## Background
Survey crews, flying schools and research labs want a small camera drone that one pilot can carry to the field and fly by its live picture. We sell to them from a catalogue. They need an FPV quadcopter that arrives assembled, carries a useful load and can be repaired by its owner.

## Goals
- Carry a 1.5 kg payload strapped under the body.
- Fly for 10 minutes with that payload on the owner's battery, at a mean draw of no more than 970 W.
- Reach 100 km/h in level flight without payload.
- Weigh no more than 500 g without battery.
- Let the pilot set the camera anywhere from level to 35° upward.
- Let the owner change a broken arm or motor in the field with hand tools and no soldering.

## Constraints
- Volume: 2,000 a year.
- Size without battery, antennas fitted and propellers turning: within 460 × 460 mm in plan and 75 mm in height.
- Battery: six lithium cells, 22.2 V, 8 Ah, about 1.2 kg, with an XT60 connector. The owner supplies it with its straps.
- Radio: control on 915 MHz; analogue picture on 5.8 GHz at 2.5 W, to suit the owners' ground stations.
- Flight electronics must sit on the standard 30.5 mm square of M3 holes, so that owners can fit other boards.
- Use: outdoors in dry weather, -10 to 50 °C, from grass, gravel or tarmac.
- The maker has a general workshop for metal, plastics and sheet goods, with regular suppliers for casting, moulding, forming, printing, heat treatment, finishing and circuit assembly, and buys standard parts from trade stock.

---

## What four rotors must lift
I expect about 0.57 kg of aircraft. With 1.2 kg of battery and 1.5 kg of payload that makes 3.27 kg, or 32 N: 8 N a rotor in hover. For control in gusts I want at least twice that.

## Fitting the discs into 460 mm

| Choice | Taken | Alternative | Why the alternative loses |
|---|---|---|---|
| Propeller diameter | 7 inch | 8 inch | Inner tips 31 mm from the centre line, 8 mm clear of the body, give 2 × (31 + 203) = 468 mm |
| | | 6 inch | Hover power rises as 1/diameter, by 17 %: 970 W becomes 1,130 W and 178 Wh lasts 9.4 minutes |
| Pitch | 4 inch | 3 inch | 76 mm × 358 rev/s = 98 km/h before any slip |
| Frame | Four loose arms | One-piece plate | One broken arm scraps the frame |
| Arm direction | Pairs meet 21 mm from the centre | All four aim at the centre | Each arm would pass within 1.4 mm of a board screw's axis, so changing it disturbs the electronics |

The motors stand at (±120, ±106) mm. The discs clear each other by 34 mm fore and aft and 62 mm across. Diagonal rotors turn alike, so yaw and pitch can be steered apart.

The video antenna leans back, 20° above horizontal. Upright, it would pass 100 mm in height.

## Arms that come out from below
The arms lie between a 3 mm clamp plate and the 3 mm bottom plate. Two M3 screws, 24 mm apart, hold each one. The inner screw runs on into a standoff, the outer into a flush press nut. Eight 30 mm standoffs carry the 2 mm top plate; the battery sits on its rubber pad, which stands 1.35 mm above the screw heads.

Each arm is 17 × 6 mm. At a peak thrust of 24 N, with the whole moment put on the outer screw hole, the stress is 24 × 103.6 / (13.8 × 6² / 6) = 30 MPa. Phenolic laminate bears roughly 100 MPa in bending. The hole's edge may see twice the stress, and fatigue isn't in the sum, so the arms also need a cycling test.

Stiffness is the harder question. At 7 GPa the tip rises 24 × 96.6³ / (3 × 7,000 × 306) = 3.4 mm. With about 60 g at the tip, the arm rings near 55 Hz, which the rotors cross at 3,300 rpm. Carbon laminate would be several times stiffer, but it conducts and screens antennas. Glass-epoxy would add over 60 g on some 125 cm³ of sheet. I take phenolic and accept a vibration test as the condition.

## Torque from 22 volts
The propeller drives directly from an outrunner with a 28 × 7 mm stator, wound for 1,300 rpm/V.

| Each rotor | Needed in loaded hover | Available |
|---|---|---|
| Thrust | 8 N | 24 N peak (estimate) |
| Torque | 0.30 × 8/24 = 0.10 N m | 0.14 N m lasting, 0.30 peak |
| Speed | 21,500 × √(8/24) = 12,400 rpm | 21,500 rpm |
| Current at 7.3 mN m/A | 14 A | 19 A lasting, 42 A peak |

Two 6 × 12 × 4 mm ball bearings carry the shaft. Thrust pulls the shaft up, through an O-ring under the lower bearing. Its preload of about 28 N exceeds the 24 N, so the shaft's collar stays seated. At the loose end of the tolerances, or once the rubber has taken a set, it may lift; the air gap is radial and does not change, but if the bearings then rattle, the O-ring needs more squeeze.

## Heat and current in a 30 mm gap
The speed controller and flight controller stack on silicone grommets on the 30.5 mm square. Four motors can draw 168 A together, but the XT60 is sold for 60 A and each motor plug for 30 A. The flight controller therefore eases the throttle to 60 A after three seconds. Loaded flight at 970 W takes 44 A.

The video transmitter takes 9 V × 1.5 A and radiates 2.5 W, leaving 11 W of heat. A finned sink covers it, in the air that passes through the body's open sides; the battery lies over the window above. Neither this unit nor the speed controller may run loaded on a bench. Both overheat in still air and someone will try it, so each has a temperature limit, which in flight must stop neither the motors nor the picture. The transmitter is bought with one that lowers its power when hot. When the speed controller reaches 110 °C, the flight controller warns the pilot in the picture; it stops the motors only if the aircraft has neither turned nor tilted by 5° since they were started, as when it is strapped to a bench. One such move rules the stop out until the next start, so steady flight can't set it off. Both limits are to be tested.

## A camera that tilts and stays put
The 19 mm camera hangs between two cheeks on M2 screws. A second screw on each side runs in a 40° arc slot, and lock washers hold the setting. Lens rim and back corners swing within 13.9 mm of the axis, and the plates are 15 mm away.

## Materials and how they are made

| Pieces | Material | Process | What it asks of the shape |
|---|---|---|---|
| Arms, plates, cheeks | Phenolic laminate | Routed | Flat parts, rounded inside corners, no tooling |
| Motor base, bell cap | Aluminium 7075-T6 | Turned, milled, anodised | Round bodies, openings cut along the axis |
| Rotor ring | Mild steel S235 | Turned from tube, painted | Plain bore; it carries magnetic flux |
| Motor shaft | Stainless steel 420 | Turned, hardened, ground | Stepped diameters |
| Propellers | PA6-GF30 | Injection moulded | Draft, cored hub; 8,000 a year repay two moulds |
| Antenna holder | PA6 | Moulded, one hole drilled | Hollows open straight up or down |
| Heat sink | Aluminium 6061-T6 | Milled, anodised | Straight grooves |
| Battery pad | EPDM | Die-cut | Flat outline |
| Wire covers | PVC | Sawn from profile | Constant section |
| Speed and flight controllers | FR4 | Etched, placed, reflowed | 4 mm holes for the grommets |

Stators, magnets, bearings, camera, radios, plugs and fasteners are bought.

## Leads that can be parted
Each motor's three leads run under a cover on the arm to an MR30 plug beside the body. The battery leads are tied to a saddle on the antenna holder, so a tug on the plug reaches the rear standoffs and not the solder. The capacitor is tied to the same leads.

## Building it and mending it
1. Build and balance the motors.
2. Press the nuts into the bottom plate and insert the board screws, which the clamp plate will cover.
3. Stand the inner screws up through the clamp plate, lay on the arms and bottom plate, then add outer screws and standoffs.
4. Fit motors, boards, transmitter, tail and camera.
5. Close the top plate, stick on the pad, screw on the video antenna, test, and fit the propellers last.

To change an arm, the owner unplugs the motor, peels off the wire cover, removes four motor screws and two arm screws, eases the other arm screws and slides the arm outward. The boards stay in place.

## Check against the brief

| Target | Verdict |
|---|---|
| 1.5 kg payload | To be tested; against 32 N of weight, estimated thrust is 96 N for three seconds, then about 32 × (60/44)^(2/3) = 39 N at 60 A, so gusts get twice the hover thrust only briefly; how soon the three seconds can be repeated has to be worked out from how fast the plugs, leads, motors and speed controller cool |
| 10 minutes, 970 W | To be tested; hover needs about 520 W at the shafts, and 178 Wh at 970 W lasts 11 minutes to empty |
| 100 km/h | To be tested; pitch speed is 131 km/h at 21,500 rpm, which the 60 A limit may not sustain, so I must first work out the drag and the draw at 100 km/h |
| 500 g | Missed: estimated 574 g, before legs and fuse; 74 g is over 40 % of the frame's 125 × 1.4 = 175 g of sheet, so will the buyer take the heavier aircraft? |
| Camera 0 to 35° | Met: 0 to 40° |
| Field repair | Met: spare motors are sold with their plug fitted, and spare arms and motors with an adhesive strip and thread lock, which the wire cover and the screws need fresh |
| 460 × 460 × 75 mm | Met as drawn, without legs: 418 × 403 × 65 mm; legs that reach more than 10 mm below the body would break the 75 mm while fitted, so does the buyer count them? |
| XT60, 22.2 V | Met; above 60 A for three seconds only, and the plug's warming is to be tested |
| 915 MHz, 5.8 GHz at 2.5 W | Bands and rated power met by the bought units; not shown is that the sink sheds 11 W at 50 °C before the transmitter lowers its power, which calls for a heat sum and, if it fails, a larger sink; range to be tested |
| 30.5 mm square | Met: four M3 screws, 30.5 mm apart each way |
| Grass, gravel, tarmac | Missed with payload; the blades pass 30 mm above the ground, so only short grass suits, and a loaded aircraft stands on its payload and can tip its blades into the ground. Before release it needs legs that reach below the payload and come off to keep to 75 mm. The buyer has to say how deep the payload is; from that I can work out their length, fixing and mass. All three surfaces are then to be tested |
| -10 to 50 °C | To be tested; the speed controller may reach about 95 °C in moving air at 50 °C |

Two weak spots stay open: the flexible arms, which must become thicker if they fail their tests, and bearings with shields but no seals, which must give way to sealed ones if grit gets in. What I don't accept is the missing fuse: a short could set the battery alight, so before release the red lead needs one that carries 168 A for three seconds, even when warm from 60 A. I have yet to find a rating that does this and still clears a short before the lead burns, and a place for the fuse close to the battery plug. The model still lacks the legs and this fuse.

design.py (build123d, millimetres) builds the pieces and their assembly, and ends with product, the parts list, where each made piece names the folder of its shop programs. Its other words: bodies: what moves as one, the first standing still; joins: how the copies of a body hold; joints: a tree, each at 0 in the pose drawn; holds_by: the pair that keeps a setting, or hand, or load; stops: copies that meet at the end of a range; cables: drawn only; order: each copy with the way it comes from, and how far; show: about six seconds of the product at work; in_place: wound, tied or threaded where it sits; yearly: how many are made in a year; spec: the ratings, loads, sizes and flows of such a product; drives: what moves each axis; tools: tool points with their payload; balances: it walks, flies, swims or balances; tolerances: datums, sizes and fits that matter, by piece. Part 1 of 2:

FILE: design.py
"""A 7-inch FPV quadcopter. x is to the right, y is forward, z is up."""
import math
from functools import cache

from build123d import *


MOTOR_X, MOTOR_Y = 120, 106
POST_X, POST_MID_Y, POST_END_Y = 15.75, 32.5, 95
POST_AF, POST_H, POST_THREAD = 5, 30, 10
ARM_T, ARM_W, ARM_PAD_R, ARM_FLARE_R = 6, 17, 14, 10
ARM_ANGLE = math.degrees(math.atan2(MOTOR_Y - POST_MID_Y, MOTOR_X - POST_X))
ARM_SPAN = math.hypot(MOTOR_Y - POST_MID_Y, MOTOR_X - POST_X)  # motor axis to inner screw
ARM_SCREW_PITCH, WING_REACH = 24, 31  # outward from the inner screw
ARM_ROOT_GAP, ARM_BORE = 0.05, 7
BOTTOM_T, TOP_T = 3, 2
PAD_T = 3  # keeps the battery off the screw heads
CLAMP_T, CLAMP_END_Y = 3, 38
BODY_HALF, WAIST_Y, WING_BACK_Y = 23, 18.5, 54
EAR_R, NOSE_Y, SHOULDER_Y = 4.4, 89.5, 84
TAIL_TAPER_Y, TAIL_Y, PRONG_X, FORK_HALF, FORK_Y = -91.5, -109, 13, 8, -93
BOTTOM_TAIL_Y = -99.5
WINDOW_W, WINDOW_R = 20, 3
WINDOW_MID, WINDOW_NEAR, WINDOW_FAR, BRIDGE = 25.5, 39, 80.5, (58, 67)
BOTTOM_WINDOWS = [(23, 40, 52, 5.5), (16, 57.5, 69, 3), (12, -13, 13, 3), (12, -73, -57, 3)]  # width, from, to, radius
CLAMP_WINDOW, KEY_HOLE = 20, 4
PAD_HALF, PAD_TAIL_Y, PAD_NOTCH = 21.3, -88.5, 6.6
M3_CLEAR, M2_CLEAR, M3_HEAD_H = 3.2, 2.2, 1.65
PRESS_NUT_D, PRESS_NUT_BITE, PRESS_NUT_FLANGE_D, PRESS_NUT_FLANGE_T = 4.5, 0.08, 5.8, 1

CLAMP_Z = M3_HEAD_H
ARM_Z = CLAMP_Z + CLAMP_T
BOTTOM_Z = ARM_Z + ARM_T
DECK_Z = BOTTOM_Z + BOTTOM_T
TOP_Z = DECK_Z + POST_H

# ---- Camera, 19 mm micro standard with M2 side threads, and its cheeks
CAMERA_W, CAMERA_DEPTH, LENS_D, LENS_REACH = 19, 9, 14, 12
CAMERA_NOSE, CAMERA_BACK, CAMERA_COVER = (13, 10.4), (17, 6.5), 1.2  # radii of the cone that trims its corners; height and depth of the back
CAMERA_PLUG_SIZE, CAMERA_PLUG_X, CAMERA_PLUG_Z = (5, 4.8, 2.8), (-1.3, -6.7), 5.7
CAMERA_Y, CAMERA_Z = 80, DECK_Z + POST_H / 2
CAMERA_TILT, TILT_ARM, CAMERA_THREAD = 40, 6, 4
CHEEK_T, CHEEK_FROM, CHEEK_TO, CHEEK_TOP_FROM = 2, -13, 9, -5
TAB_W, TAB_SLOT_L, TAB_PLAY, TOP_TAB, BOTTOM_TABS = 3.6, 5.1, 0.2, 4.5, (-8, 4.5)
LOCK_WASHER_D, LOCK_WASHER_T = 5, 0.5  # DIN 137 M2
CHEEK_X = CAMERA_W / 2 + CHEEK_T / 2

# ---- Motor 2807, 1300 rpm/V; heights from its foot
FOOT_PCD = 19  # four M3 on a 19 mm circle, the standard foot of this size
BASE_D, BASE_RIM_H, BASE_H, BASE_FLAT_D, BASE_HUB_D = 31, 1.5, 4, 25, 15.4
BASE_LEG_W, BASE_VENT_R, BASE_VENT_CORNER = 5.6, (8.4, 13.8), 1.6
BEARING_BORE, BEARING_D, BEARING_W, BEARING_INNER_D, SHIELD_SINK = 6, 12, 4, 7.8, 0.3  # MR126ZZ
SHOULDER_D, BASE_MOUTH_D, LOWER_BEARING_Z = 10.8, 12.4, 3.4
STATOR_D, STATOR_H, STATOR_BORE, STATOR_Z, SLOTS = 28, 7, 14, 6.5, 12
YOKE_R, TOOTH_W, SHOE_R, SLOT_MOUTH, COIL_END = 8.6, 2.8, 13.1, 1.4, 1.8
TUBE_TOP = STATOR_Z + STATOR_H
UPPER_BEARING_Z = TUBE_TOP - BEARING_W
BELL_D, RING_BORE, RING_Z, RING_H = 33.4, 31.1, 5, 12  # the ring's wall carries the magnets' flux
POLES, AIR_GAP, MAGNET_T, MAGNET_H, MAGNET_ARC = 14, 0.25, 1.25, 8, 18  # 0.05 is left behind a magnet for glue
COMB_BORE, COMB_H, COMB_PLAY = 29.45, 1.5, 0.3  # the cap's teeth between the magnets; play in degrees
MAGNET_Z = STATOR_Z - (MAGNET_H - STATOR_H) / 2
MAGNET_TOP = MAGNET_Z + MAGNET_H
COMB_Z = MAGNET_TOP - COMB_H
CAP_UNDER_Z, CAP_HUB_D, CAP_RIM_Z, CAP_EDGE_R, CAP_CROWN_Z, SEAT_D, SEAT_Z = 16.8, 12, 18.5, 1, 19.4, 14, 20
SPOKE_PAIRS, WIDE_VENT, DROP_VENT = 5, (8.3, 14.7, 19), (9.6, 1.1, 12.8, 1.9)  # radii and half angle; two circles
VENT_CORNER = 1.1
GLUE_GAP, SHAFT_PRESS, BEARING_PRESS, SHAFT_PLAY, LEAD_IN = 0.04, 0.03, 0.01, 0.01, 0.3
SHAFT_TOP, SHAFT_BORE, PROP_THREAD_D, PROP_THREAD_PITCH, PROP_THREAD_Z = 35, 2.5, 5, 0.8, 25.5
COLLAR_D, COLLAR_H, END_THREAD = 7.6, 1, 6.5
O_RING_BORE, O_RING_CORD, O_RING_SQUEEZE, WASHER_D, WASHER_T = 5, 1.5, 0.35, 9, 0.8  # about 28 N of preload
SHAFT_Z = LOWER_BEARING_Z - O_RING_CORD + O_RING_SQUEEZE
JOURNAL_Z, JOURNAL_CONE = LOWER_BEARING_Z + 0.6, 0.5  # below it a spigot keeps the O-ring under the inner ring, off the shield
CAP_Z = TUBE_TOP + COLLAR_H
SHAFT_STEP_Z = SEAT_Z - 0.4

# ---- Propeller 7 x 4 inch, three blades, 5 mm bore; glass-filled nylon, which fills its thin trailing edge
PROP_R, PROP_PITCH, BLADES = 89, 101.6, 3
ROOT_ANGLE, ROOT_TWIST, STEEPEST, ROOT_FILLET = 10, 0.8, 25, 1  # the blade leaves the hub flatter than its pitch; degrees, degrees a mm
HUB_D, HUB_H, HUB_BORE, HUB_PLAY = 15, 7, 5, 0.04
HUB_CORE_D, HUB_CORE_R, HUB_CORE_DEPTH, HUB_BULGE, DRAFT = 2.4, 4.8, 5, 0.15, 1
BLADE_CAMBER, BLADE_CONING = 0.04, 3  # camber by chord; rise of the tip
TRAILING_EDGE, ROOT_EDGE, ROOT_REACH = 0.3, 1.7, 25  # its thickness, what that gains toward the axis, and from which radius
BLADE_ROWS = [  # radius, trailing edge, leading edge, thickness
    (4, -4.0, 4.4, 3.2), (9, -5.9, 6.1, 3.0), (14, -7.3, 7.4, 2.7), (20, -8.3, 8.4, 2.45), (27, -8.7, 8.9, 2.2),
    (35, -8.7, 9.0, 2.0), (43, -8.3, 8.8, 1.8), (51, -7.7, 8.4, 1.65), (59, -6.9, 7.8, 1.5), (67, -5.8, 6.9, 1.35),
    (74, -4.7, 5.9, 1.2), (80, -3.6, 5.0, 1.1), (84, -2.9, 4.2, 1.05), (86.5, -2.5, 3.5, 1.0), (88, -2.4, 2.4, 1.0),
    (PROP_R - 0.1, -2.5, 0.6, 1.0)]
# number: side, end, sense (1 is anticlockwise from above), angle of a blade, angle of a narrow vent
# Diagonal rotors turn alike, so that yaw and pitch can be steered apart
ROTORS = {1: (1, -1, -1, 88.5, 67), 2: (1, 1, 1, 29, 30), 3: (-1, -1, 1, 96, 22), 4: (-1, 1, -1, 33, 35)}

# ---- Board stack, on the standard 30.5 mm square
STACK_PITCH, BOARD_T, BOARD_HOLE, BOARD_CORNER = 30.5, 1.6, 4, 2.5
GROMMET_D, GROMMET_FLANGE, M3_NUT_H = 6, 2.5, 2.4
GROMMET_H = 2 * GROMMET_FLANGE + BOARD_T
ESC_SIZE, FC_SIZE = (46, 50), (40, 39)
ESC_Z = DECK_Z + M3_NUT_H + GROMMET_FLANGE
FC_Z = ESC_Z + GROMMET_H
PHASE_PAD_X, PHASE_PAD_Y, PHASE_HOLE = 21.2, (2.9, 8.7, 21.7), 1.4
BATTERY_PAD_X, BATTERY_PAD_Y, BATTERY_HOLE = 7.5, -21.8, 3.2  # leads are soldered flat on pads, which their plated holes anchor
CAPACITOR_PITCH, CAPACITOR_PAD_Y, CAPACITOR_HOLE = 5, -22.5, 0.9
ESC_SOCKET, FC_SOCKET, SOCKET_PITCH = (-4.7, 21.7), (-4.7, 13.6), 1  # JST SH, eight poles, mouths forward
PAD_PITCH, PAD_HOLE = 2.54, 0.8
CAMERA_PADS, RECEIVER_PADS, SPARE_PADS, VIDEO_PADS = (3.7, 14.2, 3), (3.7, 11.1, 4), (0, -14, 4), (0, -17.4, 4)  # x, y, count
CAPACITOR_D, CAPACITOR_L, CAPACITOR_LEAN, CAPACITOR_RISE = 10, 20, 30, 4.8
TIE_AT, TIE_LEAD_ANGLE = 6, 35  # round the can and both battery leads

# ---- Video transmitter, on the standard 20 mm square, and the receiver
VTX_Y, VTX_PITCH, SINK_L = -65, 20, 38
SINK_W, SINK_BASE, FIN_H, SINK_CORNER = 26, 2, 2, 2
FIN_PITCH, FIN_GAP, FIN_GROOVES, SINK_BAND, SINK_NOTCH = 1.8, 1, 13, 8, 4.6
SINK_PANEL, SINK_PANEL_R, SINK_PANEL_DEPTH = (15, 4.5), 0.8, 0.3
VTX_SPACER_H, VTX_BOARD_T, VTX_SHIELD_H = 4, 1.2, 1.9
THERMAL_PAD, THERMAL_PAD_T, THERMAL_PAD_SQUEEZE = (14, 30), 1, 0.25
VTX_Z = DECK_Z + VTX_SPACER_H
SINK_Z = VTX_Z + VTX_BOARD_T + VTX_SHIELD_H + THERMAL_PAD_T - THERMAL_PAD_SQUEEZE
RECEIVER, RECEIVER_Y, TAPE_T = (18, 11, 3.5), -90.5, 1

# ---- Tail
SLEEVE_D, SLEEVE_BORE, SLEEVE_DRAFT, HOLDER_WALL, WEB_H = 9, 5.9, 0.6, 2.4, 9
EYE_X, EYE_Y, EYE_D, EYE_BORE = 9, -104.5, 6.4, 3.2
SADDLE_Y, SADDLE_L, SADDLE_H, SADDLE_SPAN, SADDLE_LEADS_X, TIE_SLOT = -90.5, 9.5, 20, 22, 4.1, (1.6, 3)
BLOCK_W, BLOCK_FRONT_Y, BLOCK_OVER_AXIS, BLOCK_CHAMFER, BLOCK_DRAFT = 14, -111, 6.7, 3, 3
SMA_Y, SMA_Z, SMA_TILT, SMA_WALL, SMA_HOLE, SMA_PLAY = -123.5, 27, 20, 3, 6.5, 0.1  # height and tilt
SMA_WASHER_D, SMA_WASHER_T = 9.5, 0.5
SMA_THREAD_D, SMA_PITCH, SMA_THREAD_L, SMA_AF, SMA_NUT_H, SMA_ENGAGED = 6.35, 0.706, 11.4, 8, 1.6, 4.5  # SMA, 1/4-36
WHIP_L, WHIP_D, WHIP_HEAD_D, WHIP_HEAD_L = 84, 3.8, 17, 14
DIPOLE_Y, DIPOLE_Z, DIPOLE_SPAN, DIPOLE_D = -117, DECK_Z, 142, 1.9
DIPOLE_HUB, DIPOLE_CAP, DIPOLE_STEM = (4.2, 26), (2.8, 15), (3, 8)  # diameter and length
CRADLE_R, CRADLE_TIE_X, CRADLE_LIP = 3.6, 8.4, (0.5, 1.2)  # the lip's height and width

# ---- Leads, covers and plugs; places on an arm count from its motor
PHASE_D, BATTERY_LEAD_D, SIGNAL_D, COAX_D = 2, 4.3, 0.9, 1.13
LEAD_PITCH = 2.1
TIE_W, TIE_T, TIE_HEAD = 2.5, 1, (4.5, 3.5)
COVER_AT, COVER_L, COVER_W, COVER_H, COVER_WALL, COVER_R = 61, 45, 9, 3.4, 1.1, 1
LABEL, LABEL_T, LABEL_R = (19, 7), 0.2, 1.5
SHRINK_AT, SHRINK_L, SHRINK_WALL, SHRINK_FLARE = 22.5, 10, 0.4, 2
MR30_AT, MR30_ANGLE, MR30_W, MR30_H, MR30_BODY, MR30_COVER, MR30_PITCH = (30, 49.9), 30, 11.9, 5.3, 11, 6, 3.5
PLUG_RIM, PLUG_WAIST = 0.8, 0.3  # the width of a housing's rims, and how far they stand proud
XT60_AT, XT60_TURN, XT60_ROLL = (9.4, -120.5, 38.4), 6, 25
XT60_W, XT60_H, XT60_BODY, XT60_COVER, XT60_PITCH, XT60_WAVE = 15.6, 8.2, 13, 11.5, 7.2, 1.3

CORNERS = [(side, end) for side, end, *_ in ROTORS.values()]
LOW = (Align.CENTER, Align.CENTER, Align.MIN)
HIGH = (Align.CENTER, Align.CENTER, Align.MAX)


def polar(radius, angle):
    return radius * math.cos(math.radians(angle)), radius * math.sin(math.radians(angle))


def on_arm(along, across=0):
    """A place on the front right arm: outward from its inner screw, and forward of its centre line."""
    (ax, ay), (bx, by) = polar(along, ARM_ANGLE), polar(across, ARM_ANGLE + 90)
    return POST_X + ax + bx, POST_MID_Y + ay + by


def four(x, y, middle=0):
    return [(side * x, middle + end * y) for side, end in CORNERS]


def pad_row(x, y, count):
    return [(x + k * PAD_PITCH, y) for k in range(count)]


def rounded(corners):
    """A face through corners (x, y, radius), anticlockwise."""
    with BuildSketch() as sketch:
        Polygon(*[corner[:2] for corner in corners], align=None)
        for x, y, radius in corners:
            if radius:
                fillet(sketch.vertices().sort_by_distance((x, y, 0))[0], radius)
    return sketch.sketch


def both_sides(right):
    """The corners of a symmetric outline from those of its right half, tail to nose."""
    return right + [(-x, y, radius) for x, y, radius in reversed(right)]


def section(points):
    """The half section of a round piece: (radius, z) or (radius, z, corner radius)."""
    return Plane.XZ * rounded([(*point, 0)[:3] for point in points])


def window(width, start, end, radius):
    with BuildSketch() as sketch:
        with Locations((0, (start + end) / 2)):
            RectangleRounded(width, end - start, radius)
    return sketch.sketch


# ======== Frame
MID_POSTS, END_POSTS = four(POST_X, POST_MID_Y), four(POST_X, POST_END_Y)
ARM_NUTS = four(*on_arm(ARM_SCREW_PITCH))
STACK_HOLES = four(STACK_PITCH / 2, STACK_PITCH / 2)
VTX_HOLES = four(VTX_PITCH / 2, VTX_PITCH / 2, VTX_Y)
FOOT_HOLES = [polar(FOOT_PCD / 2, 45 + 90 * k) for k in range(4)]
ARM_HOLES = [(-ARM_SPAN, 0), (ARM_SCREW_PITCH - ARM_SPAN, 0)]
NOSE = [(BODY_HALF, SHOULDER_Y, 5), (POST_X + EAR_R, NOSE_Y, 3), (POST_X + EAR_R, POST_END_Y + EAR_R, EAR_R - 0.1),
        (POST_X - EAR_R, POST_END_Y + EAR_R, EAR_R - 0.1), (POST_X - EAR_R, NOSE_Y, 2)]
WING = [(BODY_HALF, WAIST_Y, 6), (*on_arm(WING_REACH, -ARM_W / 2), 2), (*on_arm(WING_REACH, ARM_W / 2), 2)]


def fore_and_aft(front):
    return [(x, -y, radius) for x, y, radius in reversed(front)] + front


def tab_slots(places):
    return [(side * CHEEK_X, CAMERA_Y + y) for side in (-1, 1) for y in places]


def make_arm():
    """One shape for all four: the pointed roots of a pair meet on the centre line."""
    root = -ARM_SPAN - (POST_X - ARM_ROOT_GAP) / math.cos(math.radians(ARM_ANGLE))
    mitre = root + ARM_W / 2 * math.tan(math.radians(ARM_ANGLE))
    with BuildPart() as arm:
        with BuildSketch() as plan:
            add(rounded([(0, ARM_W / 2, 0), (mitre, ARM_W / 2, 1), (root, 0, 2), (mitre, -ARM_W / 2, 1), (0, -ARM_W / 2, 0)]))
            Circle(ARM_PAD_R)
            fillet(plan.vertices().filter_by_position(Axis.X, -ARM_PAD_R, -1), ARM_FLARE_R)
        extrude(amount=ARM_T)
        Hole(ARM_BORE / 2)
        with Locations(*FOOT_HOLES, *ARM_HOLES):
            Hole(M3_CLEAR / 2)
    return arm.part


def make_bottom_plate():
    back = POST_X + (WING_BACK_Y - on_arm(0, ARM_W / 2)[1]) / math.tan(math.radians(ARM_ANGLE)) + on_arm(0, ARM_W / 2)[0] - POST_X
    wings = fore_and_aft(WING + [(back, WING_BACK_Y, 3), (BODY_HALF - 1, WING_BACK_Y, 4)])
    tail = [(POST_X + EAR_R - 1, BOTTOM_TAIL_Y, 3), (BODY_HALF - 1, TAIL_TAPER_Y, 4)]
    with BuildPart() as plate:
        with BuildSketch():
            add(rounded(both_sides(tail + wings + [(BODY_HALF - 1, SHOULDER_Y, 5)] + NOSE[1:])))
            for sizes in BOTTOM_WINDOWS:
                add(window(*sizes), mode=Mode.SUBTRACT)
            with Locations(*tab_slots(BOTTOM_TABS)):
                SlotOverall(TAB_SLOT_L, CHEEK_T + TAB_PLAY, rotation=90, mode=Mode.SUBTRACT)
        extrude(amount=BOTTOM_T)
        with Locations(*MID_POSTS, *END_POSTS, *STACK_HOLES):
            Hole(M3_CLEAR / 2)
        with Locations(*VTX_HOLES):
            Hole(M2_CLEAR / 2)
        with Locations(*[(x, y, BOTTOM_T) for x, y in ARM_NUTS]):
            CounterBoreHole(PRESS_NUT_D / 2, PRESS_NUT_FLANGE_D / 2 + 0.1, PRESS_NUT_FLANGE_T)
    return plate.part


def make_clamp_plate():
    """Traps the arm roots against the bottom plate; a key reaches the stack screws through it"""
    inner_x, inner_y = on_arm(0, ARM_W / 2)
    notch = inner_x + (CLAMP_END_Y - inner_y) / math.tan(math.radians(ARM_ANGLE))
    with BuildPart() as plate:
        with BuildSketch():
            add(rounded(both_sides(fore_and_aft(WING + [(notch, CLAMP_END_Y, 8)]))))
            RectangleRounded(CLAMP_WINDOW, CLAMP_WINDOW, WINDOW_R, mode=Mode.SUBTRACT)
        extrude(amount=CLAMP_T)
        with Locations(*MID_POSTS, *ARM_NUTS):
            Hole(M3_CLEAR / 2)
        with Locations(*STACK_HOLES):
            Hole(KEY_HOLE / 2)
    return plate.part


def make_top_plate():
    tail = [(FORK_HALF, FORK_Y, 3), (FORK_HALF, TAIL_Y, 2), (PRONG_X, TAIL_Y, 3), (BODY_HALF, TAIL_TAPER_Y, 5)]
    with BuildPart() as plate:
        with BuildSketch():
            add(rounded(both_sides(tail + NOSE)))
            for start, end in *BAYS[:2], (WINDOW_NEAR, BRIDGE[0]), (BRIDGE[1], WINDOW_FAR):
                add(window(WINDOW_W, start, end, WINDOW_R), mode=Mode.SUBTRACT)
            with Locations(*tab_slots([TOP_TAB])):
                SlotOverall(TAB_SLOT_L, CHEEK_T + TAB_PLAY, rotation=90, mode=Mode.SUBTRACT)
        extrude(amount=TOP_T)
        with Locations(*MID_POSTS, *END_POSTS):
            Hole(M3_CLEAR / 2)
    return plate.part


def pad_notch(y):
    half = PAD_NOTCH / 2
    return [(PAD_HALF, y - half, 1), (POST_X - half, y - half, half - 0.1), (POST_X - half, y + half, half - 0.1), (PAD_HALF, y + half, 1)]


PAD_OUTLINE = both_sides([(PAD_HALF, PAD_TAIL_Y, 3), *pad_notch(-POST_MID_Y), *pad_notch(POST_MID_Y), (PAD_HALF, SHOULDER_Y, 3), (PAD_HALF - 2.5, NOSE_Y - 0.3, 2)])
BAYS = [(-WINDOW_FAR, -WINDOW_NEAR), (-WINDOW_MID, WINDOW_MID), (WINDOW_NEAR, WINDOW_FAR)]


def make_battery_pad():
    """Self-adhesive anti-slip sheet; the fine diamond grain of the stock is left smooth"""
    with BuildPart() as pad:
        with BuildSketch():
            add(rounded(PAD_OUTLINE))
            for start, end in BAYS:
                add(window(WINDOW_W, start, end, WINDOW_R), mode=Mode.SUBTRACT)
        extrude(amount=PAD_T)
    return pad.part


def make_camera_cheek():
    """Drawn flat about the tilt axis, x forward. The arc slot ends the camera's range"""
    edge, relief = POST_H / 2, 1.1
    with BuildPart() as cheek:
        with BuildSketch():
            add(rounded([(CHEEK_FROM, -edge, 0.5), (CHEEK_TO + 1.5, -edge, 0.5), (CHEEK_TO, 0, 20), (CHEEK_TO + 1.5, edge, 0.5),
                         (CHEEK_TOP_FROM, edge, 2), (CHEEK_FROM, -4, 10)]))
            for x, way, length in [(x, -1, BOTTOM_T - 0.2) for x in BOTTOM_TABS] + [(TOP_TAB, 1, TOP_T - 0.2)]:
                with Locations((x, way * edge)):
                    RectangleRounded(TAB_W, 2 * length, 0.5)
                    with GridLocations(TAB_W + 2 * relief, 0, 2, 1):
                        Circle(relief, mode=Mode.SUBTRACT)
            with BuildLine(mode=Mode.PRIVATE) as swing:
                CenterArc((0, 0), TILT_ARM, -90, CAMERA_TILT)
            SlotArc(swing.wire(), M2_CLEAR, mode=Mode.SUBTRACT)
        extrude(amount=CHEEK_T)
        Hole(M2_CLEAR / 2)
    return cheek.part


def make_standoff():
    """Hexagonal, so that a spanner holds it; tapped M3 from both ends"""
    with BuildPart() as post:
        add(make_nut(2.5, POST_AF, POST_H).rotate(Axis.Z, 30))
        with Locations((0, 0, POST_THREAD), (0, 0, POST_H)):
            Cylinder(3 / 2, POST_THREAD, align=HIGH, mode=Mode.SUBTRACT)
    return post.part


SMA_FACE = Plane((0, SMA_Y, SMA_Z - DECK_Z), x_dir=(1, 0, 0), z_dir=(0, *polar(1, 180 - SMA_TILT)))


SADDLE_LEADS = [(SADDLE_LEADS_X + side * (BATTERY_LEAD_D + 0.1) / 2, SADDLE_H + BATTERY_LEAD_D / 2) for side in (-1, 1)]  # x and z of plus and minus
SADDLE_SLOTS_X = [x + side * (BATTERY_LEAD_D + TIE_T) / 2 for side, (x, _) in zip((-1, 1), SADDLE_LEADS)]


def slope(angle, length):
    return length * math.tan(math.radians(angle))


def holder_block():
    """A hood over the jack: its back is the jack's panel, and its roof runs along the jack."""
    up, back = polar(BLOCK_OVER_AXIS, SMA_TILT)
    crown, chin = (SMA_Y + back, SMA_Z - DECK_Z + up), (SMA_Y - back, SMA_Z - DECK_Z - up)
    brow = BLOCK_FRONT_Y - slope(BLOCK_DRAFT, crown[1])
    with BuildPart() as block:
        with BuildSketch(Plane.YZ):
            Polygon((chin[0] - slope(DRAFT, chin[1]), 0), (BLOCK_FRONT_Y, 0), (brow, crown[1] - slope(SMA_TILT, brow - crown[0])), crown, chin, align=None)
        extrude(amount=BLOCK_W, both=True)
        with BuildSketch():
            with Locations((0, DIPOLE_Y)):
                Rectangle(BLOCK_W, 40)
        extrude(amount=crown[1] + 1, taper=BLOCK_DRAFT, mode=Mode.INTERSECT)
        ridge = block.faces().sort_by(Axis.Z)[-1].edges().group_by(Axis.X)
        chamfer(ridge[0] + ridge[-1], BLOCK_CHAMFER)
    return block.part


def holder_blank():
    """The holder's outside, solid down to its flat underside."""
    waist, (lip_h, lip_w) = CRADLE_TIE_X + TIE_W / 2 + 0.1, CRADLE_LIP
    cradle = [(waist + lip_w + 0.1, 0, 0), (waist + lip_w, CRADLE_R + lip_h, 0.3), (waist + 0.1, CRADLE_R + lip_h, 0.3), (waist, CRADLE_R, 0)]
    with BuildPart() as holder:
        with BuildSketch(Plane.XY.shift_origin((0, DIPOLE_Y, 0))):
            add(rounded(both_sides(cradle)))
        revolve(axis=Axis((0, DIPOLE_Y, 0), (1, 0, 0)), revolution_arc=180)
        add(holder_block())
        with BuildSketch():
            with Locations((0, SADDLE_Y)):
                RectangleRounded(SADDLE_SPAN + 2 * (HOLDER_WALL + 0.4), SADDLE_L, 1.5)
        extrude(amount=SADDLE_H, taper=BLOCK_DRAFT)
        for side in -1, 1:
            post, eye = (side * POST_X, -POST_END_Y), (side * EYE_X, EYE_Y)
            with BuildSketch():
                with BuildLine():
                    FilletPolyline(post, eye, (side * (BLOCK_W - HOLDER_WALL - 0.6) / 2, BLOCK_FRONT_Y - 1), radius=4)
                    offset(amount=HOLDER_WALL / 2)
                make_face()
            extrude(amount=WEB_H, taper=DRAFT)
            with Locations(eye):
                Cone(EYE_D / 2, EYE_D / 2 - slope(DRAFT, WEB_H + 1), WEB_H + 1, align=LOW)
                Cone(EYE_BORE / 2, EYE_BORE / 2 + slope(DRAFT, WEB_H + 1), WEB_H + 1, align=LOW, mode=Mode.SUBTRACT)
            with Locations(post):
                Cone(SLEEVE_D / 2, SLEEVE_D / 2 - slope(SLEEVE_DRAFT, POST_H), POST_H, align=LOW)
            with Locations((*post, POST_H / 2)):
                Cone(SLEEVE_BORE / 2, SLEEVE_BORE / 2 + slope(SLEEVE_DRAFT, POST_H / 2), POST_H / 2, align=LOW, mode=Mode.SUBTRACT)
        with BuildSketch(Plane.XY.offset(SADDLE_H)):
            with Locations(*[(x, SADDLE_Y) for x in SADDLE_SLOTS_X]):
                RectangleRounded(*TIE_SLOT, 0.3)
        extrude(amount=-HOLDER_WALL, taper=DRAFT, mode=Mode.SUBTRACT)
    return holder.part


def holder_hollows():
    """All that is open below: the hood, which grips four flats of the jack's hexagon, the dipole's groove, the saddle's arch and the sleeves' lower halves."""
    flat, depth = (SMA_AF + SMA_PLAY) / 2, SMA_Z - DECK_Z + 2
    corner, foot = flat / math.cos(math.radians(30)), flat + slope(DRAFT, depth)
    back = SMA_Y - polar(BLOCK_OVER_AXIS, SMA_TILT)[1] + HOLDER_WALL
    with BuildPart() as hollows:
        with BuildSketch(SMA_FACE.offset(-SMA_WALL)):
            Polygon((foot, -depth), (flat, corner / 2), (0, corner), (-flat, corner / 2), (-foot, -depth), align=None)
        extrude(amount=-depth)
        split(bisect_by=Plane((0, back, 0), z_dir=(0, *polar(1, -DRAFT))))
        with Locations((0, DIPOLE_Y, 0)):
            Cylinder(DIPOLE_HUB[0] / 2, DIPOLE_HUB[1], rotation=(0, 90, 0))
        with BuildSketch():
            with Locations((0, SADDLE_Y)):
                Rectangle(SADDLE_SPAN, SADDLE_L + 2)
        extrude(amount=SADDLE_H - HOLDER_WALL, taper=DRAFT)
        fillet(hollows.edges(Select.LAST).group_by(Axis.Z)[-1].filter_by(Axis.Y), HOLDER_WALL / 3)
        with Locations(*[(side * POST_X, -POST_END_Y) for side in (-1, 1)]):
            Cone(SLEEVE_BORE / 2 + slope(SLEEVE_DRAFT, POST_H / 2), SLEEVE_BORE / 2, POST_H / 2, align=LOW)
    return hollows.part


def make_antenna_holder():
    """Two sleeves, shut in between the plates on the rear standoffs, carry the SMA jack, the dipole and a saddle for the battery leads."""
    with BuildPart() as holder:
        add(holder_blank())
        add(holder_hollows(), mode=Mode.SUBTRACT)
        with Locations(SMA_FACE):
            Hole(SMA_HOLE / 2, SMA_WALL)
    return holder.part


COVER_PROFILE = [(COVER_W / 2 - COVER_WALL, 0, 0), (COVER_W / 2, 0, 0), (COVER_W / 2, COVER_H, COVER_R), (-COVER_W / 2, COVER_H, COVER_R),
                 (-COVER_W / 2, 0, 0), (COVER_WALL - COVER_W / 2, 0, 0), (COVER_WALL - COVER_W / 2, COVER_H - COVER_WALL, 0),
                 (COVER_W / 2 - COVER_WALL, COVER_H - COVER_WALL, 0)]


def make_wire_cover():
    with BuildPart() as cover:
        extrude(Plane.YZ * rounded(COVER_PROFILE), COVER_L / 2, both=True)
    return cover.part


def make_motor_label():
    with BuildPart() as label:
        with BuildSketch():
            RectangleRounded(*LABEL, LABEL_R)
        extrude(amount=LABEL_T)
    return label.part


# ======== Motor
BASE_OUTSIDE = [(BASE_D / 2, 0), (BASE_D / 2, BASE_RIM_H), (BASE_FLAT_D / 2, BASE_H), (BASE_HUB_D / 2, BASE_H), (BASE_HUB_D / 2, STATOR_Z),
                ((STATOR_BORE - GLUE_GAP) / 2, STATOR_Z), ((STATOR_BORE - GLUE_GAP) / 2, TUBE_TOP - LEAD_IN), ((STATOR_BORE - GLUE_GAP) / 2 - LEAD_IN, TUBE_TOP)]
HOUSING_R = (BEARING_D - BEARING_PRESS) / 2
BASE_UPPER_SEAT = [(HOUSING_R + LEAD_IN, TUBE_TOP), (HOUSING_R, TUBE_TOP - LEAD_IN), (HOUSING_R, UPPER_BEARING_Z), (SHOULDER_D / 2, UPPER_BEARING_Z)]
BASE_LOWER_SEAT = [(SHOULDER_D / 2, LOWER_BEARING_Z + BEARING_W), (HOUSING_R, LOWER_BEARING_Z + BEARING_W), (HOUSING_R, LOWER_BEARING_Z),
                   (BASE_MOUTH_D / 2, LOWER_BEARING_Z - 0.5), (BASE_MOUTH_D / 2, 0)]
SPIGOT_R = (RING_BORE - GLUE_GAP) / 2
CAP_RECESS = [(BEARING_BORE / 2, CAP_Z + LEAD_IN), (BEARING_BORE / 2 + LEAD_IN, CAP_Z), (COMB_BORE / 2, CAP_Z), (COMB_BORE / 2, COMB_Z)]
CAP_SPIGOT = [(SPIGOT_R - LEAD_IN, COMB_Z), (SPIGOT_R, COMB_Z + LEAD_IN), (SPIGOT_R, RING_Z + RING_H), (BELL_D / 2, RING_Z + RING_H)]
CAP_ABOVE = [(BELL_D / 2, CAP_RIM_Z, CAP_EDGE_R), (SEAT_D / 2 + 0.6, CAP_CROWN_Z), (SEAT_D / 2, SEAT_Z), (BEARING_BORE / 2, SEAT_Z)]
MAGNET_SEAT = [polar(r, side * (MAGNET_ARC + COMB_PLAY) / 2) for r, side in ((CAP_HUB_D, -1), (BELL_D, -1), (BELL_D, 1), (CAP_HUB_D, 1))]
JOURNAL_D, CAP_SEAT_D, NECK_D = BEARING_BORE - SHAFT_PLAY, BEARING_BORE + SHAFT_PRESS, HUB_BORE - HUB_PLAY


def base_vents():
    """Four openings between the legs; the one toward -x is open for the leads"""
    with BuildSketch() as vents:
        Circle(BASE_VENT_R[1])
        with BuildSketch(mode=Mode.ADD):
            Polygon((0, 0), polar(BASE_D, 135), polar(BASE_D, 225), align=None)
            Circle(BASE_D / 2 + 4, mode=Mode.INTERSECT)
        Circle(BASE_VENT_R[0], mode=Mode.SUBTRACT)
        for angle in 45, 135:
            Rectangle(2 * BASE_D, BASE_LEG_W, rotation=angle, mode=Mode.SUBTRACT)
        fillet([v for v in vents.vertices() if abs(v.Y) > 0.1], BASE_VENT_CORNER)
    return vents.sketch


def make_motor_base():
    with BuildPart() as base:
        revolve(section(BASE_OUTSIDE + BASE_UPPER_SEAT + BASE_LOWER_SEAT), Axis.Z)
        extrude(base_vents(), BASE_H, dir=(0, 0, 1), mode=Mode.SUBTRACT)
        with Locations(*FOOT_HOLES):
            Cylinder(3 / 2, BASE_H, align=LOW, mode=Mode.SUBTRACT)
    return base.part


def bell_vents():
    """Drop-shaped and wide windows in turn."""
    inner, outer, half_angle = WIDE_VENT
    near, small, far, large = DROP_VENT
    lean = math.degrees(math.asin((large - small) / (far - near)))
    (sx, sy), (lx, ly) = polar(small, 90 + lean), polar(large, 90 + lean)
    with BuildSketch() as drop:
        with BuildLine():
            Line((near + sx, -sy), (far + lx, -ly))
            ThreePointArc((far + lx, -ly), (far + large, 0), (far + lx, ly))
            Line((far + lx, ly), (near + sx, sy))
            ThreePointArc((near + sx, sy), (near - small, 0), (near + sx, -sy))
        make_face()
    with BuildSketch() as wide:
        with BuildLine():
            Polyline(polar(outer, half_angle), (inner, 1.7), (inner, -1.7), polar(outer, -half_angle))
            ThreePointArc(polar(outer, -half_angle), (outer, 0), polar(outer, half_angle))
        make_face()
        fillet(wide.vertices(), VENT_CORNER)
    with BuildSketch() as vents:
        with PolarLocations(0, SPOKE_PAIRS):
            add(drop.sketch)
        with PolarLocations(0, SPOKE_PAIRS, start_angle=180 / SPOKE_PAIRS):
            add(wide.sketch)
    return vents.sketch


def make_bell_cap():
    """Its spigot ends in a comb: each magnet stands between two teeth, and stops on the floor between them."""
    with BuildPart() as cap:
        revolve(section(CAP_RECESS + CAP_SPIGOT + CAP_ABOVE), Axis.Z)
        with BuildSketch(Plane.XY.offset(CAP_Z)):
            Circle(COMB_BORE / 2)
            Circle(CAP_HUB_D / 2, mode=Mode.SUBTRACT)
        extrude(amount=CAP_UNDER_Z - CAP_Z, mode=Mode.SUBTRACT)
        with BuildSketch(Plane.XY.offset(COMB_Z)):
            with PolarLocations(0, POLES):
                Polygon(*MAGNET_SEAT, align=None)
        extrude(amount=COMB_H, mode=Mode.SUBTRACT)
        extrude(bell_vents(), SEAT_Z, dir=(0, 0, 1), mode=Mode.SUBTRACT)
    return cap.part


def make_rotor_ring():
    bore, top = RING_BORE / 2, RING_Z + RING_H
    with BuildPart() as ring:
        revolve(section([(bore + LEAD_IN, RING_Z), (BELL_D / 2, RING_Z), (BELL_D / 2, top), (bore, top), (bore, RING_Z + LEAD_IN)]), Axis.Z)
    return ring.part


def shaft_ends(stock=0):
    """The shaft's outline below and above its collar, with grinding stock on the journal, the cap's seat and the propeller's neck."""
    spigot, journal, seat, crest = O_RING_BORE / 2, JOURNAL_D / 2 + stock, CAP_SEAT_D / 2 + stock, PROP_THREAD_D / 2
    neck = min(NECK_D / 2 + stock, crest)
    below = [(spigot - LEAD_IN, SHAFT_Z), (spigot, SHAFT_Z + LEAD_IN), (spigot, JOURNAL_Z - JOURNAL_CONE), (journal, JOURNAL_Z), (journal, TUBE_TOP), (COLLAR_D / 2, TUBE_TOP)]
    above = [(COLLAR_D / 2, CAP_Z), (seat, CAP_Z), (seat, SHAFT_STEP_Z - 0.5), (seat - LEAD_IN, SHAFT_STEP_Z), (neck, SHAFT_STEP_Z),
             (neck, PROP_THREAD_Z - 0.2), (crest, PROP_THREAD_Z), (crest, SHAFT_TOP - 0.5), (crest - 0.5, SHAFT_TOP)]
    return below, above


def make_motor_shaft():
    """Hollow; the collar takes the pull of the propeller nut and stands on the upper bearing."""
    below, above = shaft_ends()
    with BuildPart() as shaft:
        revolve(section(below + above + [(SHAFT_BORE / 2, SHAFT_TOP), (SHAFT_BORE / 2, SHAFT_Z)]), Axis.Z)
        with Locations((0, 0, SHAFT_Z)):
            Cylinder(3 / 2, END_THREAD, align=LOW, mode=Mode.SUBTRACT)
    return shaft.part


def make_stator_core():
    """A stack of 0.2 mm laminations, drawn as one"""
    with BuildPart() as core:
        with BuildSketch(Plane.XY.offset(STATOR_Z)):
            Circle(STATOR_D / 2)
            Circle(SHOE_R, mode=Mode.SUBTRACT)
            with PolarLocations(SHOE_R, SLOTS, start_angle=180 / SLOTS):
                Rectangle(4, SLOT_MOUTH, mode=Mode.SUBTRACT)
            with PolarLocations((YOKE_R + SHOE_R) / 2, SLOTS):
                Rectangle(SHOE_R - YOKE_R + 0.6, TOOTH_W)
            Circle(YOKE_R)
            Circle(STATOR_BORE / 2, mode=Mode.SUBTRACT)
        extrude(amount=STATOR_H)
    return core.part


def make_stator_winding():
    """Twelve coils of enamelled wire and the ring of wire that links them, drawn solid"""
    near, far, middle = YOKE_R + 0.1, SHOE_R - 0.45, STATOR_Z + STATOR_H / 2
    with BuildPart() as coil:
        for radius, end in (near, COIL_END - 0.5), (far, COIL_END):
            with BuildSketch(Plane.YZ.offset(radius)):
                with Locations((0, middle)):
                    RectangleRounded(2 * radius * math.tan(math.pi / SLOTS) - 0.3, STATOR_H + 2 * end, end)
        loft(ruled=True)
        with Locations((far, 0, middle)):
            Box(far, TOOTH_W, STATOR_H, mode=Mode.SUBTRACT)
    with BuildPart() as winding:
        with BuildSketch(Plane.XY.offset(STATOR_Z - 1.1)):
            Circle(near + 0.9)
            Circle(near - 0.4, mode=Mode.SUBTRACT)
        extrude(amount=0.8)
        with PolarLocations(0, SLOTS):
            add(coil.part)
    return winding.part


def make_magnet():
    inner = STATOR_D / 2 + AIR_GAP
    face = section([(inner, MAGNET_Z), (inner + MAGNET_T, MAGNET_Z), (inner + MAGNET_T, MAGNET_TOP), (inner, MAGNET_TOP)])
    with BuildPart() as magnet:
        revolve(face.rotate(Axis.Z, -MAGNET_ARC / 2), Axis.Z, MAGNET_ARC)
    return magnet.part


def make_balancing_putty():
    """A dab inside the ring's lip; its place and size differ from bell to bell"""
    bore, low = RING_BORE / 2, RING_Z + LEAD_IN
    with BuildPart() as putty:
        revolve(section([(bore - 1, low, 0.4), (bore, low), (bore, MAGNET_Z), (bore - 1, MAGNET_Z)]), Axis.Z, MAGNET_ARC / 3)
    return putty.part


def make_ring(outside, bore, height, edge=0):
    """Washers, spacers and bearing rings."""
    with BuildPart() as ring:
        Cylinder(outside / 2, height, align=LOW)
        if edge:
            chamfer(ring.edges().filter_by(GeomType.CIRCLE), edge)
        Hole(bore / 2)
    return ring.part


def make_bearing_ring(outer):
    """The outer ring is drawn with its shields and its row of balls, which runs in the inner ring's groove"""
    with BuildPart() as ring:
        add(make_ring(BEARING_D, BEARING_INNER_D + 0.2, BEARING_W, 0.2) if outer else make_ring(BEARING_INNER_D, BEARING_BORE, BEARING_W))
        if outer:
            with Locations((0, 0, 0), (0, 0, BEARING_W)):
                Cylinder(SHOULDER_D / 2, 2 * SHIELD_SINK, mode=Mode.SUBTRACT)
        with Locations((0, 0, BEARING_W / 2)):
            Torus((BEARING_BORE + BEARING_D) / 4 - 0.1, 0.9, mode=Mode.ADD if outer else Mode.SUBTRACT)
    return ring.part


def make_o_ring():
    with BuildPart() as ring:
        Torus((O_RING_BORE + O_RING_CORD) / 2, O_RING_CORD / 2)
    return ring.part


# ======== Propeller
NOSE_STEPS = [k / 8 for k in range(-8, 9)]  # round a section: -1 ends its face, 0 is its nose, 1 ends its back


def trailing_edge(radius):
    return TRAILING_EDGE + ROOT_EDGE * max(0, 1 - radius / ROOT_REACH) ** 2


def camber_point(row, u):
    """A point of a section's camber line, at that share of the chord behind its nose."""
    radius, trailing, leading, _ = row
    chord, steepest = leading - trailing, min(ROOT_ANGLE + ROOT_TWIST * radius, STEEPEST)
    slope = min(PROP_PITCH / (2 * math.pi * radius), math.tan(math.radians(steepest)))
    rise = slope * (0.5 - u) + 4 * BLADE_CAMBER * (u * (1 - u) - 1 / 6)
    return Vector(radius, leading - u * chord, HUB_H / 2 + BLADE_CONING * (radius / PROP_R) ** 2 + chord * rise)


def blade_section(row):
    """A NACA four-digit aerofoil: a round nose, and a thin, rounded trailing edge."""
    edge, points = trailing_edge(row[0]), []
    for step in NOSE_STEPS:
        u = step ** 2
        half = 5 * (row[3] - 0.3 * edge) * (0.2969 * abs(step) - 0.126 * u - 0.3516 * u ** 2 + 0.2843 * u ** 3 - 0.1036 * u ** 4) + u * edge / 2
        points.append(camber_point(row, u) + Vector(0, 0, math.copysign(half, step)))
    skin = Edge.make_spline(points, parameters=NOSE_STEPS)
    tail = Edge.make_spline([points[-1], points[0]], tangents=[(skin % end) * 1.6 * edge for end in (1, 0)], parameters=[0, 1], scale=False)
    return Face(Wire([skin, tail]))


@cache
def make_propeller_ccw():
    """The hub is slightly barrelled for draft, and cored so that a rib stands behind each root."""
    rim = HUB_D / 2 - HUB_BULGE
    with BuildPart() as blade:
        loft([blade_section(row) for row in BLADE_ROWS])
    with BuildPart() as propeller:
        with BuildSketch(Plane.XZ.rotated((0, 0, 180 / BLADES))):
            with BuildLine():
                Polyline((rim, 0), (0, 0), (0, HUB_H), (rim, HUB_H))
                ThreePointArc((rim, HUB_H), (HUB_D / 2, HUB_H / 2), (rim, 0))
            make_face()
        revolve(axis=Axis.Z)
        with PolarLocations(0, BLADES):
            add(blade.part)
        roots = [edge for edge in propeller.edges().filter_by(GeomType.BSPLINE) if math.hypot((edge @ 0.5).X, (edge @ 0.5).Y) < HUB_D / 2 + 0.1]
        fillet(roots, ROOT_FILLET)
        Hole(HUB_BORE / 2)
        with PolarLocations(HUB_CORE_R, 2 * BLADES, start_angle=90 / BLADES):
            Cone(HUB_CORE_D / 2, HUB_CORE_D / 2 - HUB_CORE_DEPTH * math.tan(math.radians(DRAFT)), HUB_CORE_DEPTH, align=LOW, mode=Mode.SUBTRACT)
    return propeller.part


def make_propeller_cw():
    with BuildPart() as propeller:
        add(mirror(make_propeller_ccw(), Plane.XZ, mode=Mode.PRIVATE))
    return propeller.part


# ======== Boards and radio
PHASE_PADS = [place for y in PHASE_PAD_Y for place in four(PHASE_PAD_X, y)]
BATTERY_PADS = [(-BATTERY_PAD_X, BATTERY_PAD_Y), (BATTERY_PAD_X, BATTERY_PAD_Y)]  # plus, minus
CAPACITOR_PADS = [(-CAPACITOR_PITCH / 2, CAPACITOR_PAD_Y), (CAPACITOR_PITCH / 2, CAPACITOR_PAD_Y)]


def make_board(size, holes):
    with BuildPart() as board:
        with BuildSketch():
            RectangleRounded(*size, BOARD_CORNER)
        extrude(amount=BOARD_T)
        for diameter, places in [(BOARD_HOLE, STACK_HOLES), *holes]:
            with Locations(*places):
                Hole(diameter / 2)
    return board.part


def make_speed_controller():
    return make_board(ESC_SIZE, [(PHASE_HOLE, PHASE_PADS), (BATTERY_HOLE, BATTERY_PADS), (CAPACITOR_HOLE, CAPACITOR_PADS)])


def make_flight_controller():
    return make_board(FC_SIZE, [(PAD_HOLE, pad_row(*row)) for row in (CAMERA_PADS, RECEIVER_PADS, SPARE_PADS, VIDEO_PADS)])


def make_grommet():
    outer, waist, top = GROMMET_D / 2, BOARD_HOLE / 2, GROMMET_FLANGE + BOARD_T
    with BuildPart() as grommet:
        revolve(section([(1.5, 0), (outer, 0, 0.5), (outer, GROMMET_FLANGE), (waist, GROMMET_FLANGE), (waist, top), (outer, top),
                         (outer, GROMMET_H, 0.5), (1.5, GROMMET_H)]), Axis.Z)
    return grommet.part


CAN_OUT, CAN_UP = polar(1, CAPACITOR_LEAN)
CAN_FOOT = Plane((0, -2.6 * CAN_OUT, CAPACITOR_RISE + 2.6 * CAN_UP), x_dir=(1, 0, 0), z_dir=(0, -CAN_OUT, CAN_UP))
TIED_LEADS = [polar((CAPACITOR_D + BATTERY_LEAD_D) / 2, -90 + side * (90 - TIE_LEAD_ANGLE)) for side in (-1, 1)]

def make_capacitor():
    """Its leads go down through the board from z = 0; the can leans back over the battery leads."""
    with BuildPart() as capacitor:
        with Locations(CAN_FOOT):
            Cylinder(CAPACITOR_D / 2, CAPACITOR_L, align=LOW)
        fillet(capacitor.edges().filter_by(GeomType.CIRCLE), 0.7)
        with Locations(CAN_FOOT.offset(CAPACITOR_L)):
            Hole(CAPACITOR_D / 2 - 1, 0.2)
            for turn in 45, 135:  # the vent's scores
                Box(CAPACITOR_D - 3, 0.3, 0.8, rotation=(0, 0, turn), mode=Mode.SUBTRACT)
        for x, _ in CAPACITOR_PADS:
            with BuildLine():
                FilletPolyline((x, 0, -BOARD_T - 0.5), (x, 0, CAPACITOR_RISE), (x, -3 * CAN_OUT, CAPACITOR_RISE + 3 * CAN_UP), radius=1)
            with BuildSketch(Plane((x, 0, -BOARD_T - 0.5))):
                Circle(0.35)
            sweep()
    return capacitor.part


def make_tie(load, head, turn=0):
    """A cable tie drawn tight round a section, and cut off at its head."""
    with BuildPart() as tie:
        with BuildSketch():
            offset(load, TIE_T)
            add(load, mode=Mode.SUBTRACT)
        extrude(amount=TIE_W / 2, both=True)
        with Locations(Location(head, turn) * Pos(0, TIE_T / 2)):
            Box(TIE_HEAD[0], TIE_HEAD[1], TIE_HEAD[0], align=(Align.CENTER, Align.MIN, Align.CENTER))
    return tie.part


def make_capacitor_tie():
    """Steadies the can on the battery leads; on its own wires it would ring at the motors' speed"""
    (x, y), can, wire = TIED_LEADS[1], CAPACITOR_D / 2, BATTERY_LEAD_D / 2
    flank = math.degrees(math.acos((can - wire) / (can + wire))) - TIE_LEAD_ANGLE
    (ax, ay), (bx, by) = polar(can, flank), polar(wire, flank)
    with BuildSketch() as load:
        Circle(can)
        Polygon((-x, y - wire), (x, y - wire), (x + bx, y + by), (ax, ay), (-ax, ay), (-x - bx, y + by), align=None)
        with Locations(*TIED_LEADS):
            Circle(wire)
    return make_tie(load.sketch, (0, can))


def make_lead_tie():
    """Binds both battery leads down on the holder's saddle, so that a pull on the plug goes into the frame"""
    left, right = SADDLE_SLOTS_X[0] + TIE_T / 2, SADDLE_SLOTS_X[1] - TIE_T / 2
    low, high, wire = SADDLE_H - HOLDER_WALL, SADDLE_H + BATTERY_LEAD_D, BATTERY_LEAD_D / 2
    return make_tie(rounded([(left, low, 0.3), (right, low, 0.3), (right, high, wire), (left, high, wire)]), (SADDLE_LEADS_X, high))


def make_antenna_tie():
    """Binds the dipole's hub up into the holder's cradle."""
    hub = DIPOLE_HUB[0] / 2
    x, y = polar(hub, -math.degrees(math.acos(hub / CRADLE_R)))
    with BuildSketch() as load:
        with BuildLine():
            ThreePointArc((CRADLE_R, 0), (0, CRADLE_R), (-CRADLE_R, 0))
            Line((-CRADLE_R, 0), (-x, y))
            ThreePointArc((-x, y), (0, -hub), (x, y))
            Line((x, y), (CRADLE_R, 0))
        make_face()
    return make_tie(load.sketch, (0, -hub), 180)


def make_video_transmitter():
    """Board, shield can and four bushes that carry the heat sink"""
    with BuildPart() as unit:
        with BuildSketch():
            RectangleRounded(SINK_W, SINK_L, SINK_CORNER)
        extrude(amount=VTX_BOARD_T)
        Box(THERMAL_PAD[0] + 1, THERMAL_PAD[1] + 1, VTX_BOARD_T + VTX_SHIELD_H, align=LOW)
        with GridLocations(VTX_PITCH, VTX_PITCH, 2, 2):
            Cylinder(2, SINK_Z - VTX_Z, align=LOW)
            Hole(M2_CLEAR / 2)
        with Locations((0, SINK_L / 2, VTX_BOARD_T)):
            Box(7, 3, 2, align=(Align.CENTER, Align.MAX, Align.MIN))
        with Locations((-4, -SINK_L / 2, VTX_BOARD_T)):
            Box(3, 3, 2.2, align=(Align.CENTER, Align.MIN, Align.MIN))
    return unit.part


FIN_GROOVE_X = [(k - (FIN_GROOVES - 1) / 2) * FIN_PITCH for k in range(FIN_GROOVES)]
SINK_NOTCH_X = FIN_GROOVE_X[-3] + FIN_GAP / 2 - 0.3


def make_heat_sink():
    """Grooves run in from both ends to a flat band with a sunk panel; the screw heads sit in notches."""
    with BuildPart() as sink:
        with BuildSketch():
            RectangleRounded(SINK_W, SINK_L, SINK_CORNER)
        extrude(amount=SINK_BASE + FIN_H)
        with BuildSketch(Plane.XY.offset(SINK_BASE)):
            with Locations(*[(x, end * (SINK_BAND + SINK_L) / 2) for x in FIN_GROOVE_X for end in (-1, 1)]):
                SlotOverall(SINK_L, FIN_GAP, rotation=90)
            with Locations(*four(SINK_NOTCH_X + 5, VTX_PITCH / 2)):
                RectangleRounded(10, SINK_NOTCH, 0.5)
        extrude(amount=FIN_H, mode=Mode.SUBTRACT)
        with BuildSketch(Plane.XY.offset(SINK_BASE + FIN_H)):
            RectangleRounded(*SINK_PANEL, SINK_PANEL_R)
        extrude(amount=-SINK_PANEL_DEPTH, mode=Mode.SUBTRACT)
        with GridLocations(VTX_PITCH, VTX_PITCH, 2, 2):
            Hole(M2_CLEAR / 2)
    return sink.part


def make_slab(length, width, height, radius):
    with BuildPart() as slab:
        with BuildSketch():
            RectangleRounded(length, width, radius)
        extrude(amount=height)
    return slab.part


def make_receiver():
    """A board in a shrink sleeve"""
    with BuildPart() as receiver:
        Box(*RECEIVER, align=LOW)
        fillet(receiver.edges().filter_by(Axis.X), 0.8)
    return receiver.part


def make_dipole():
    with BuildPart() as dipole:
        for side in -1, 1:
            with Locations((side * (DIPOLE_SPAN - DIPOLE_CAP[1]) / 2, 0, 0)):
                Cylinder(DIPOLE_CAP[0] / 2, DIPOLE_CAP[1], rotation=(0, 90, 0))
        fillet(dipole.edges().filter_by(GeomType.CIRCLE), 0.9)
        Cylinder(DIPOLE_D / 2, DIPOLE_SPAN - DIPOLE_CAP[1], rotation=(0, 90, 0))
        Cylinder(DIPOLE_HUB[0] / 2, DIPOLE_HUB[1], rotation=(0, 90, 0))
        Cylinder(DIPOLE_STEM[0] / 2, DIPOLE_STEM[1], rotation=(-90, 0, 0), align=LOW)
    return dipole.part


def make_sma_jack():
    """Bulkhead jack; z = 0 is the face of its flange."""
    with BuildPart() as jack:
        with BuildSketch():
            RegularPolygon(SMA_AF / 2, 6, major_radius=False, rotation=30)
        extrude(amount=-2)
        Cylinder(SMA_THREAD_D / 2, SMA_THREAD_L, align=LOW)
        Cylinder(2.6, 6, align=HIGH)
        Cylinder(1.5, 12, align=HIGH)
        with Locations((0, 0, SMA_THREAD_L)):
            Hole(2.3, 1.9)
    return jack.part


def make_pigtail_sleeve():
    """Shrunk over the jack's tail and the first of its cable."""
    with BuildPart() as sleeve:
        revolve(section([(2.6, -3), (3, -3), (3, -6.4, 0.5), (1.9, -7.5), (1.9, -12.4, 0.5), (1, -14), (1, -19), (COAX_D / 2, -19), (COAX_D / 2, -12), (1.5, -12), (1.5, -6), (2.6, -6)]), Axis.Z)
    return sleeve.part


def make_video_antenna():
    """Circularly polarised head on a stiff coaxial stem, screwed on for flight"""
    neck = WHIP_L - WHIP_HEAD_L
    with BuildPart() as antenna:
        revolve(section([(0, 7.5), (2.9, 7.5), (2.9, 11), (WHIP_D / 2, 24), (WHIP_D / 2, neck - 4), (2.8, neck), (WHIP_HEAD_D / 2, neck, 2.5),
                         (WHIP_HEAD_D / 2, WHIP_L, 2), (0, WHIP_L)]), Axis.Z)
    return antenna.part


def make_sma_coupling():
    with BuildPart() as coupling:
        add(make_nut(SMA_THREAD_D, SMA_AF, 7.5))
        with Locations((0, 0, 7.5)):
            Cylinder(SMA_THREAD_D / 2 + 0.2, 7.5 - SMA_ENGAGED, align=HIGH)
    return coupling.part


def make_camera():
    """About the tilt axis, looking along +y."""
    with BuildPart() as camera:
        with BuildSketch(Plane.XZ):
            RectangleRounded(CAMERA_W, CAMERA_W, 1.5)
        extrude(amount=CAMERA_DEPTH / 2, both=True)
        revolve(rounded([(0, -CAMERA_DEPTH, 0), (CAMERA_W, -CAMERA_DEPTH, 0), (CAMERA_NOSE[0], -2, 0), (CAMERA_NOSE[1], CAMERA_DEPTH / 2, 0), (0, CAMERA_DEPTH / 2, 0)]),
                Axis.Y, mode=Mode.INTERSECT)
        chamfer(camera.faces().sort_by(Axis.Y)[0].edges(), 0.4)
        with BuildSketch(Plane.XZ.offset(CAMERA_DEPTH / 2)):
            RectangleRounded(CAMERA_W - 0.8, CAMERA_BACK[0], 1.5)
        extrude(amount=CAMERA_BACK[1])
        with Locations((CAMERA_PLUG_X[0] + CAMERA_PLUG_SIZE[0] / 2, -CAMERA_DEPTH / 2, CAMERA_PLUG_Z)):  # the step that the plugs lie on
            Box(CAMERA_W, CAMERA_DEPTH, CAMERA_W, align=(Align.MAX, Align.MAX, Align.MIN), mode=Mode.SUBTRACT)
        with Locations((0, CAMERA_COVER - CAMERA_DEPTH / 2 - CAMERA_BACK[1], CAMERA_BACK[0] / 2)):  # the back cover's seam
            Box(CAMERA_W, 0.3, 0.8, mode=Mode.SUBTRACT)
        with Locations(Rotation(-90, 0, 0)):
            Cylinder(LENS_D / 2 - 1, LENS_REACH - 1, align=LOW)
        with Locations(Location((0, LENS_REACH, 0), (-90, 0, 0))):
            Cylinder(LENS_D / 2, 4.5, align=HIGH)
            Hole(LENS_D / 2 - 2, 1.2)
        with Locations(*[Location((side * CAMERA_W / 2, 0, z), (0, side * 90, 0)) for side in (-1, 1) for z in (0, -TILT_ARM)]):
            Hole(1, CAMERA_THREAD)
    return camera.part


def make_camera_lens():
    with BuildPart() as lens:
        with BuildSketch(Plane.XY):
            with BuildLine():
                Polyline((0, LENS_REACH), (0, LENS_REACH - 1.2), (LENS_D / 2 - 2, LENS_REACH - 1.2), (LENS_D / 2 - 2, LENS_REACH - 0.9))
                TangentArc((0, LENS_REACH), (LENS_D / 2 - 2, LENS_REACH - 0.9), tangent=(1, 0))
            make_face()
        revolve(axis=Axis.Y)
    return lens.part


def make_camera_plug():
    """One takes supply and video, the other is for the menu keys; each has a window for its latch."""
    with BuildPart() as plug:
        Box(*CAMERA_PLUG_SIZE, align=(Align.CENTER, Align.MIN, Align.MIN))
        with Locations((0, CAMERA_PLUG_SIZE[1] / 2, CAMERA_PLUG_SIZE[2])):
            Box(1, 1.6, 0.8, mode=Mode.SUBTRACT)
    return plug.part


def make_small_plug(poles, length):
    """A 1 mm housing: only what stands out of its socket, whose mouth is at y = 0"""
    with BuildPart() as plug:
        Box(poles * SOCKET_PITCH + 1, length, 2.8, align=(Align.CENTER, Align.MIN, Align.MIN))
        with Locations((0, length, 0)):
            Box(poles * SOCKET_PITCH + 2.4, 0.8, 2.8, align=(Align.CENTER, Align.MAX, Align.MIN))
    return plug.part


# ======== Plugs and sleeves
def mr30_face(inset=0):
    return Plane.YZ * rounded([(y * (MR30_W / 2 - inset), z * (MR30_H / 2 - inset), 1.8 - inset) for y, z in ((1, -1), (1, 1), (-1, 1), (-1, -1))])


def make_motor_plug():
    """MR30 male half: a shroud round three pins, open toward -x, with a rim at each end."""
    with BuildPart() as plug:
        extrude(mr30_face(PLUG_WAIST).moved(Pos(2 - MR30_BODY / 2)), MR30_BODY - 2, dir=(1, 0, 0))
        for x in 2 - MR30_BODY / 2, MR30_BODY / 2 - PLUG_RIM:
            extrude(mr30_face().moved(Pos(x)), PLUG_RIM, dir=(1, 0, 0))
        extrude(mr30_face(0.9).moved(Pos(2 - MR30_BODY / 2)), 6, dir=(1, 0, 0), mode=Mode.SUBTRACT)
        with Locations(*[(8 - MR30_BODY / 2, k * MR30_PITCH, 0) for k in (-1, 0, 1)]):
            Cylinder(1, 5, rotation=(0, 90, 0), align=HIGH)
    return plug.part
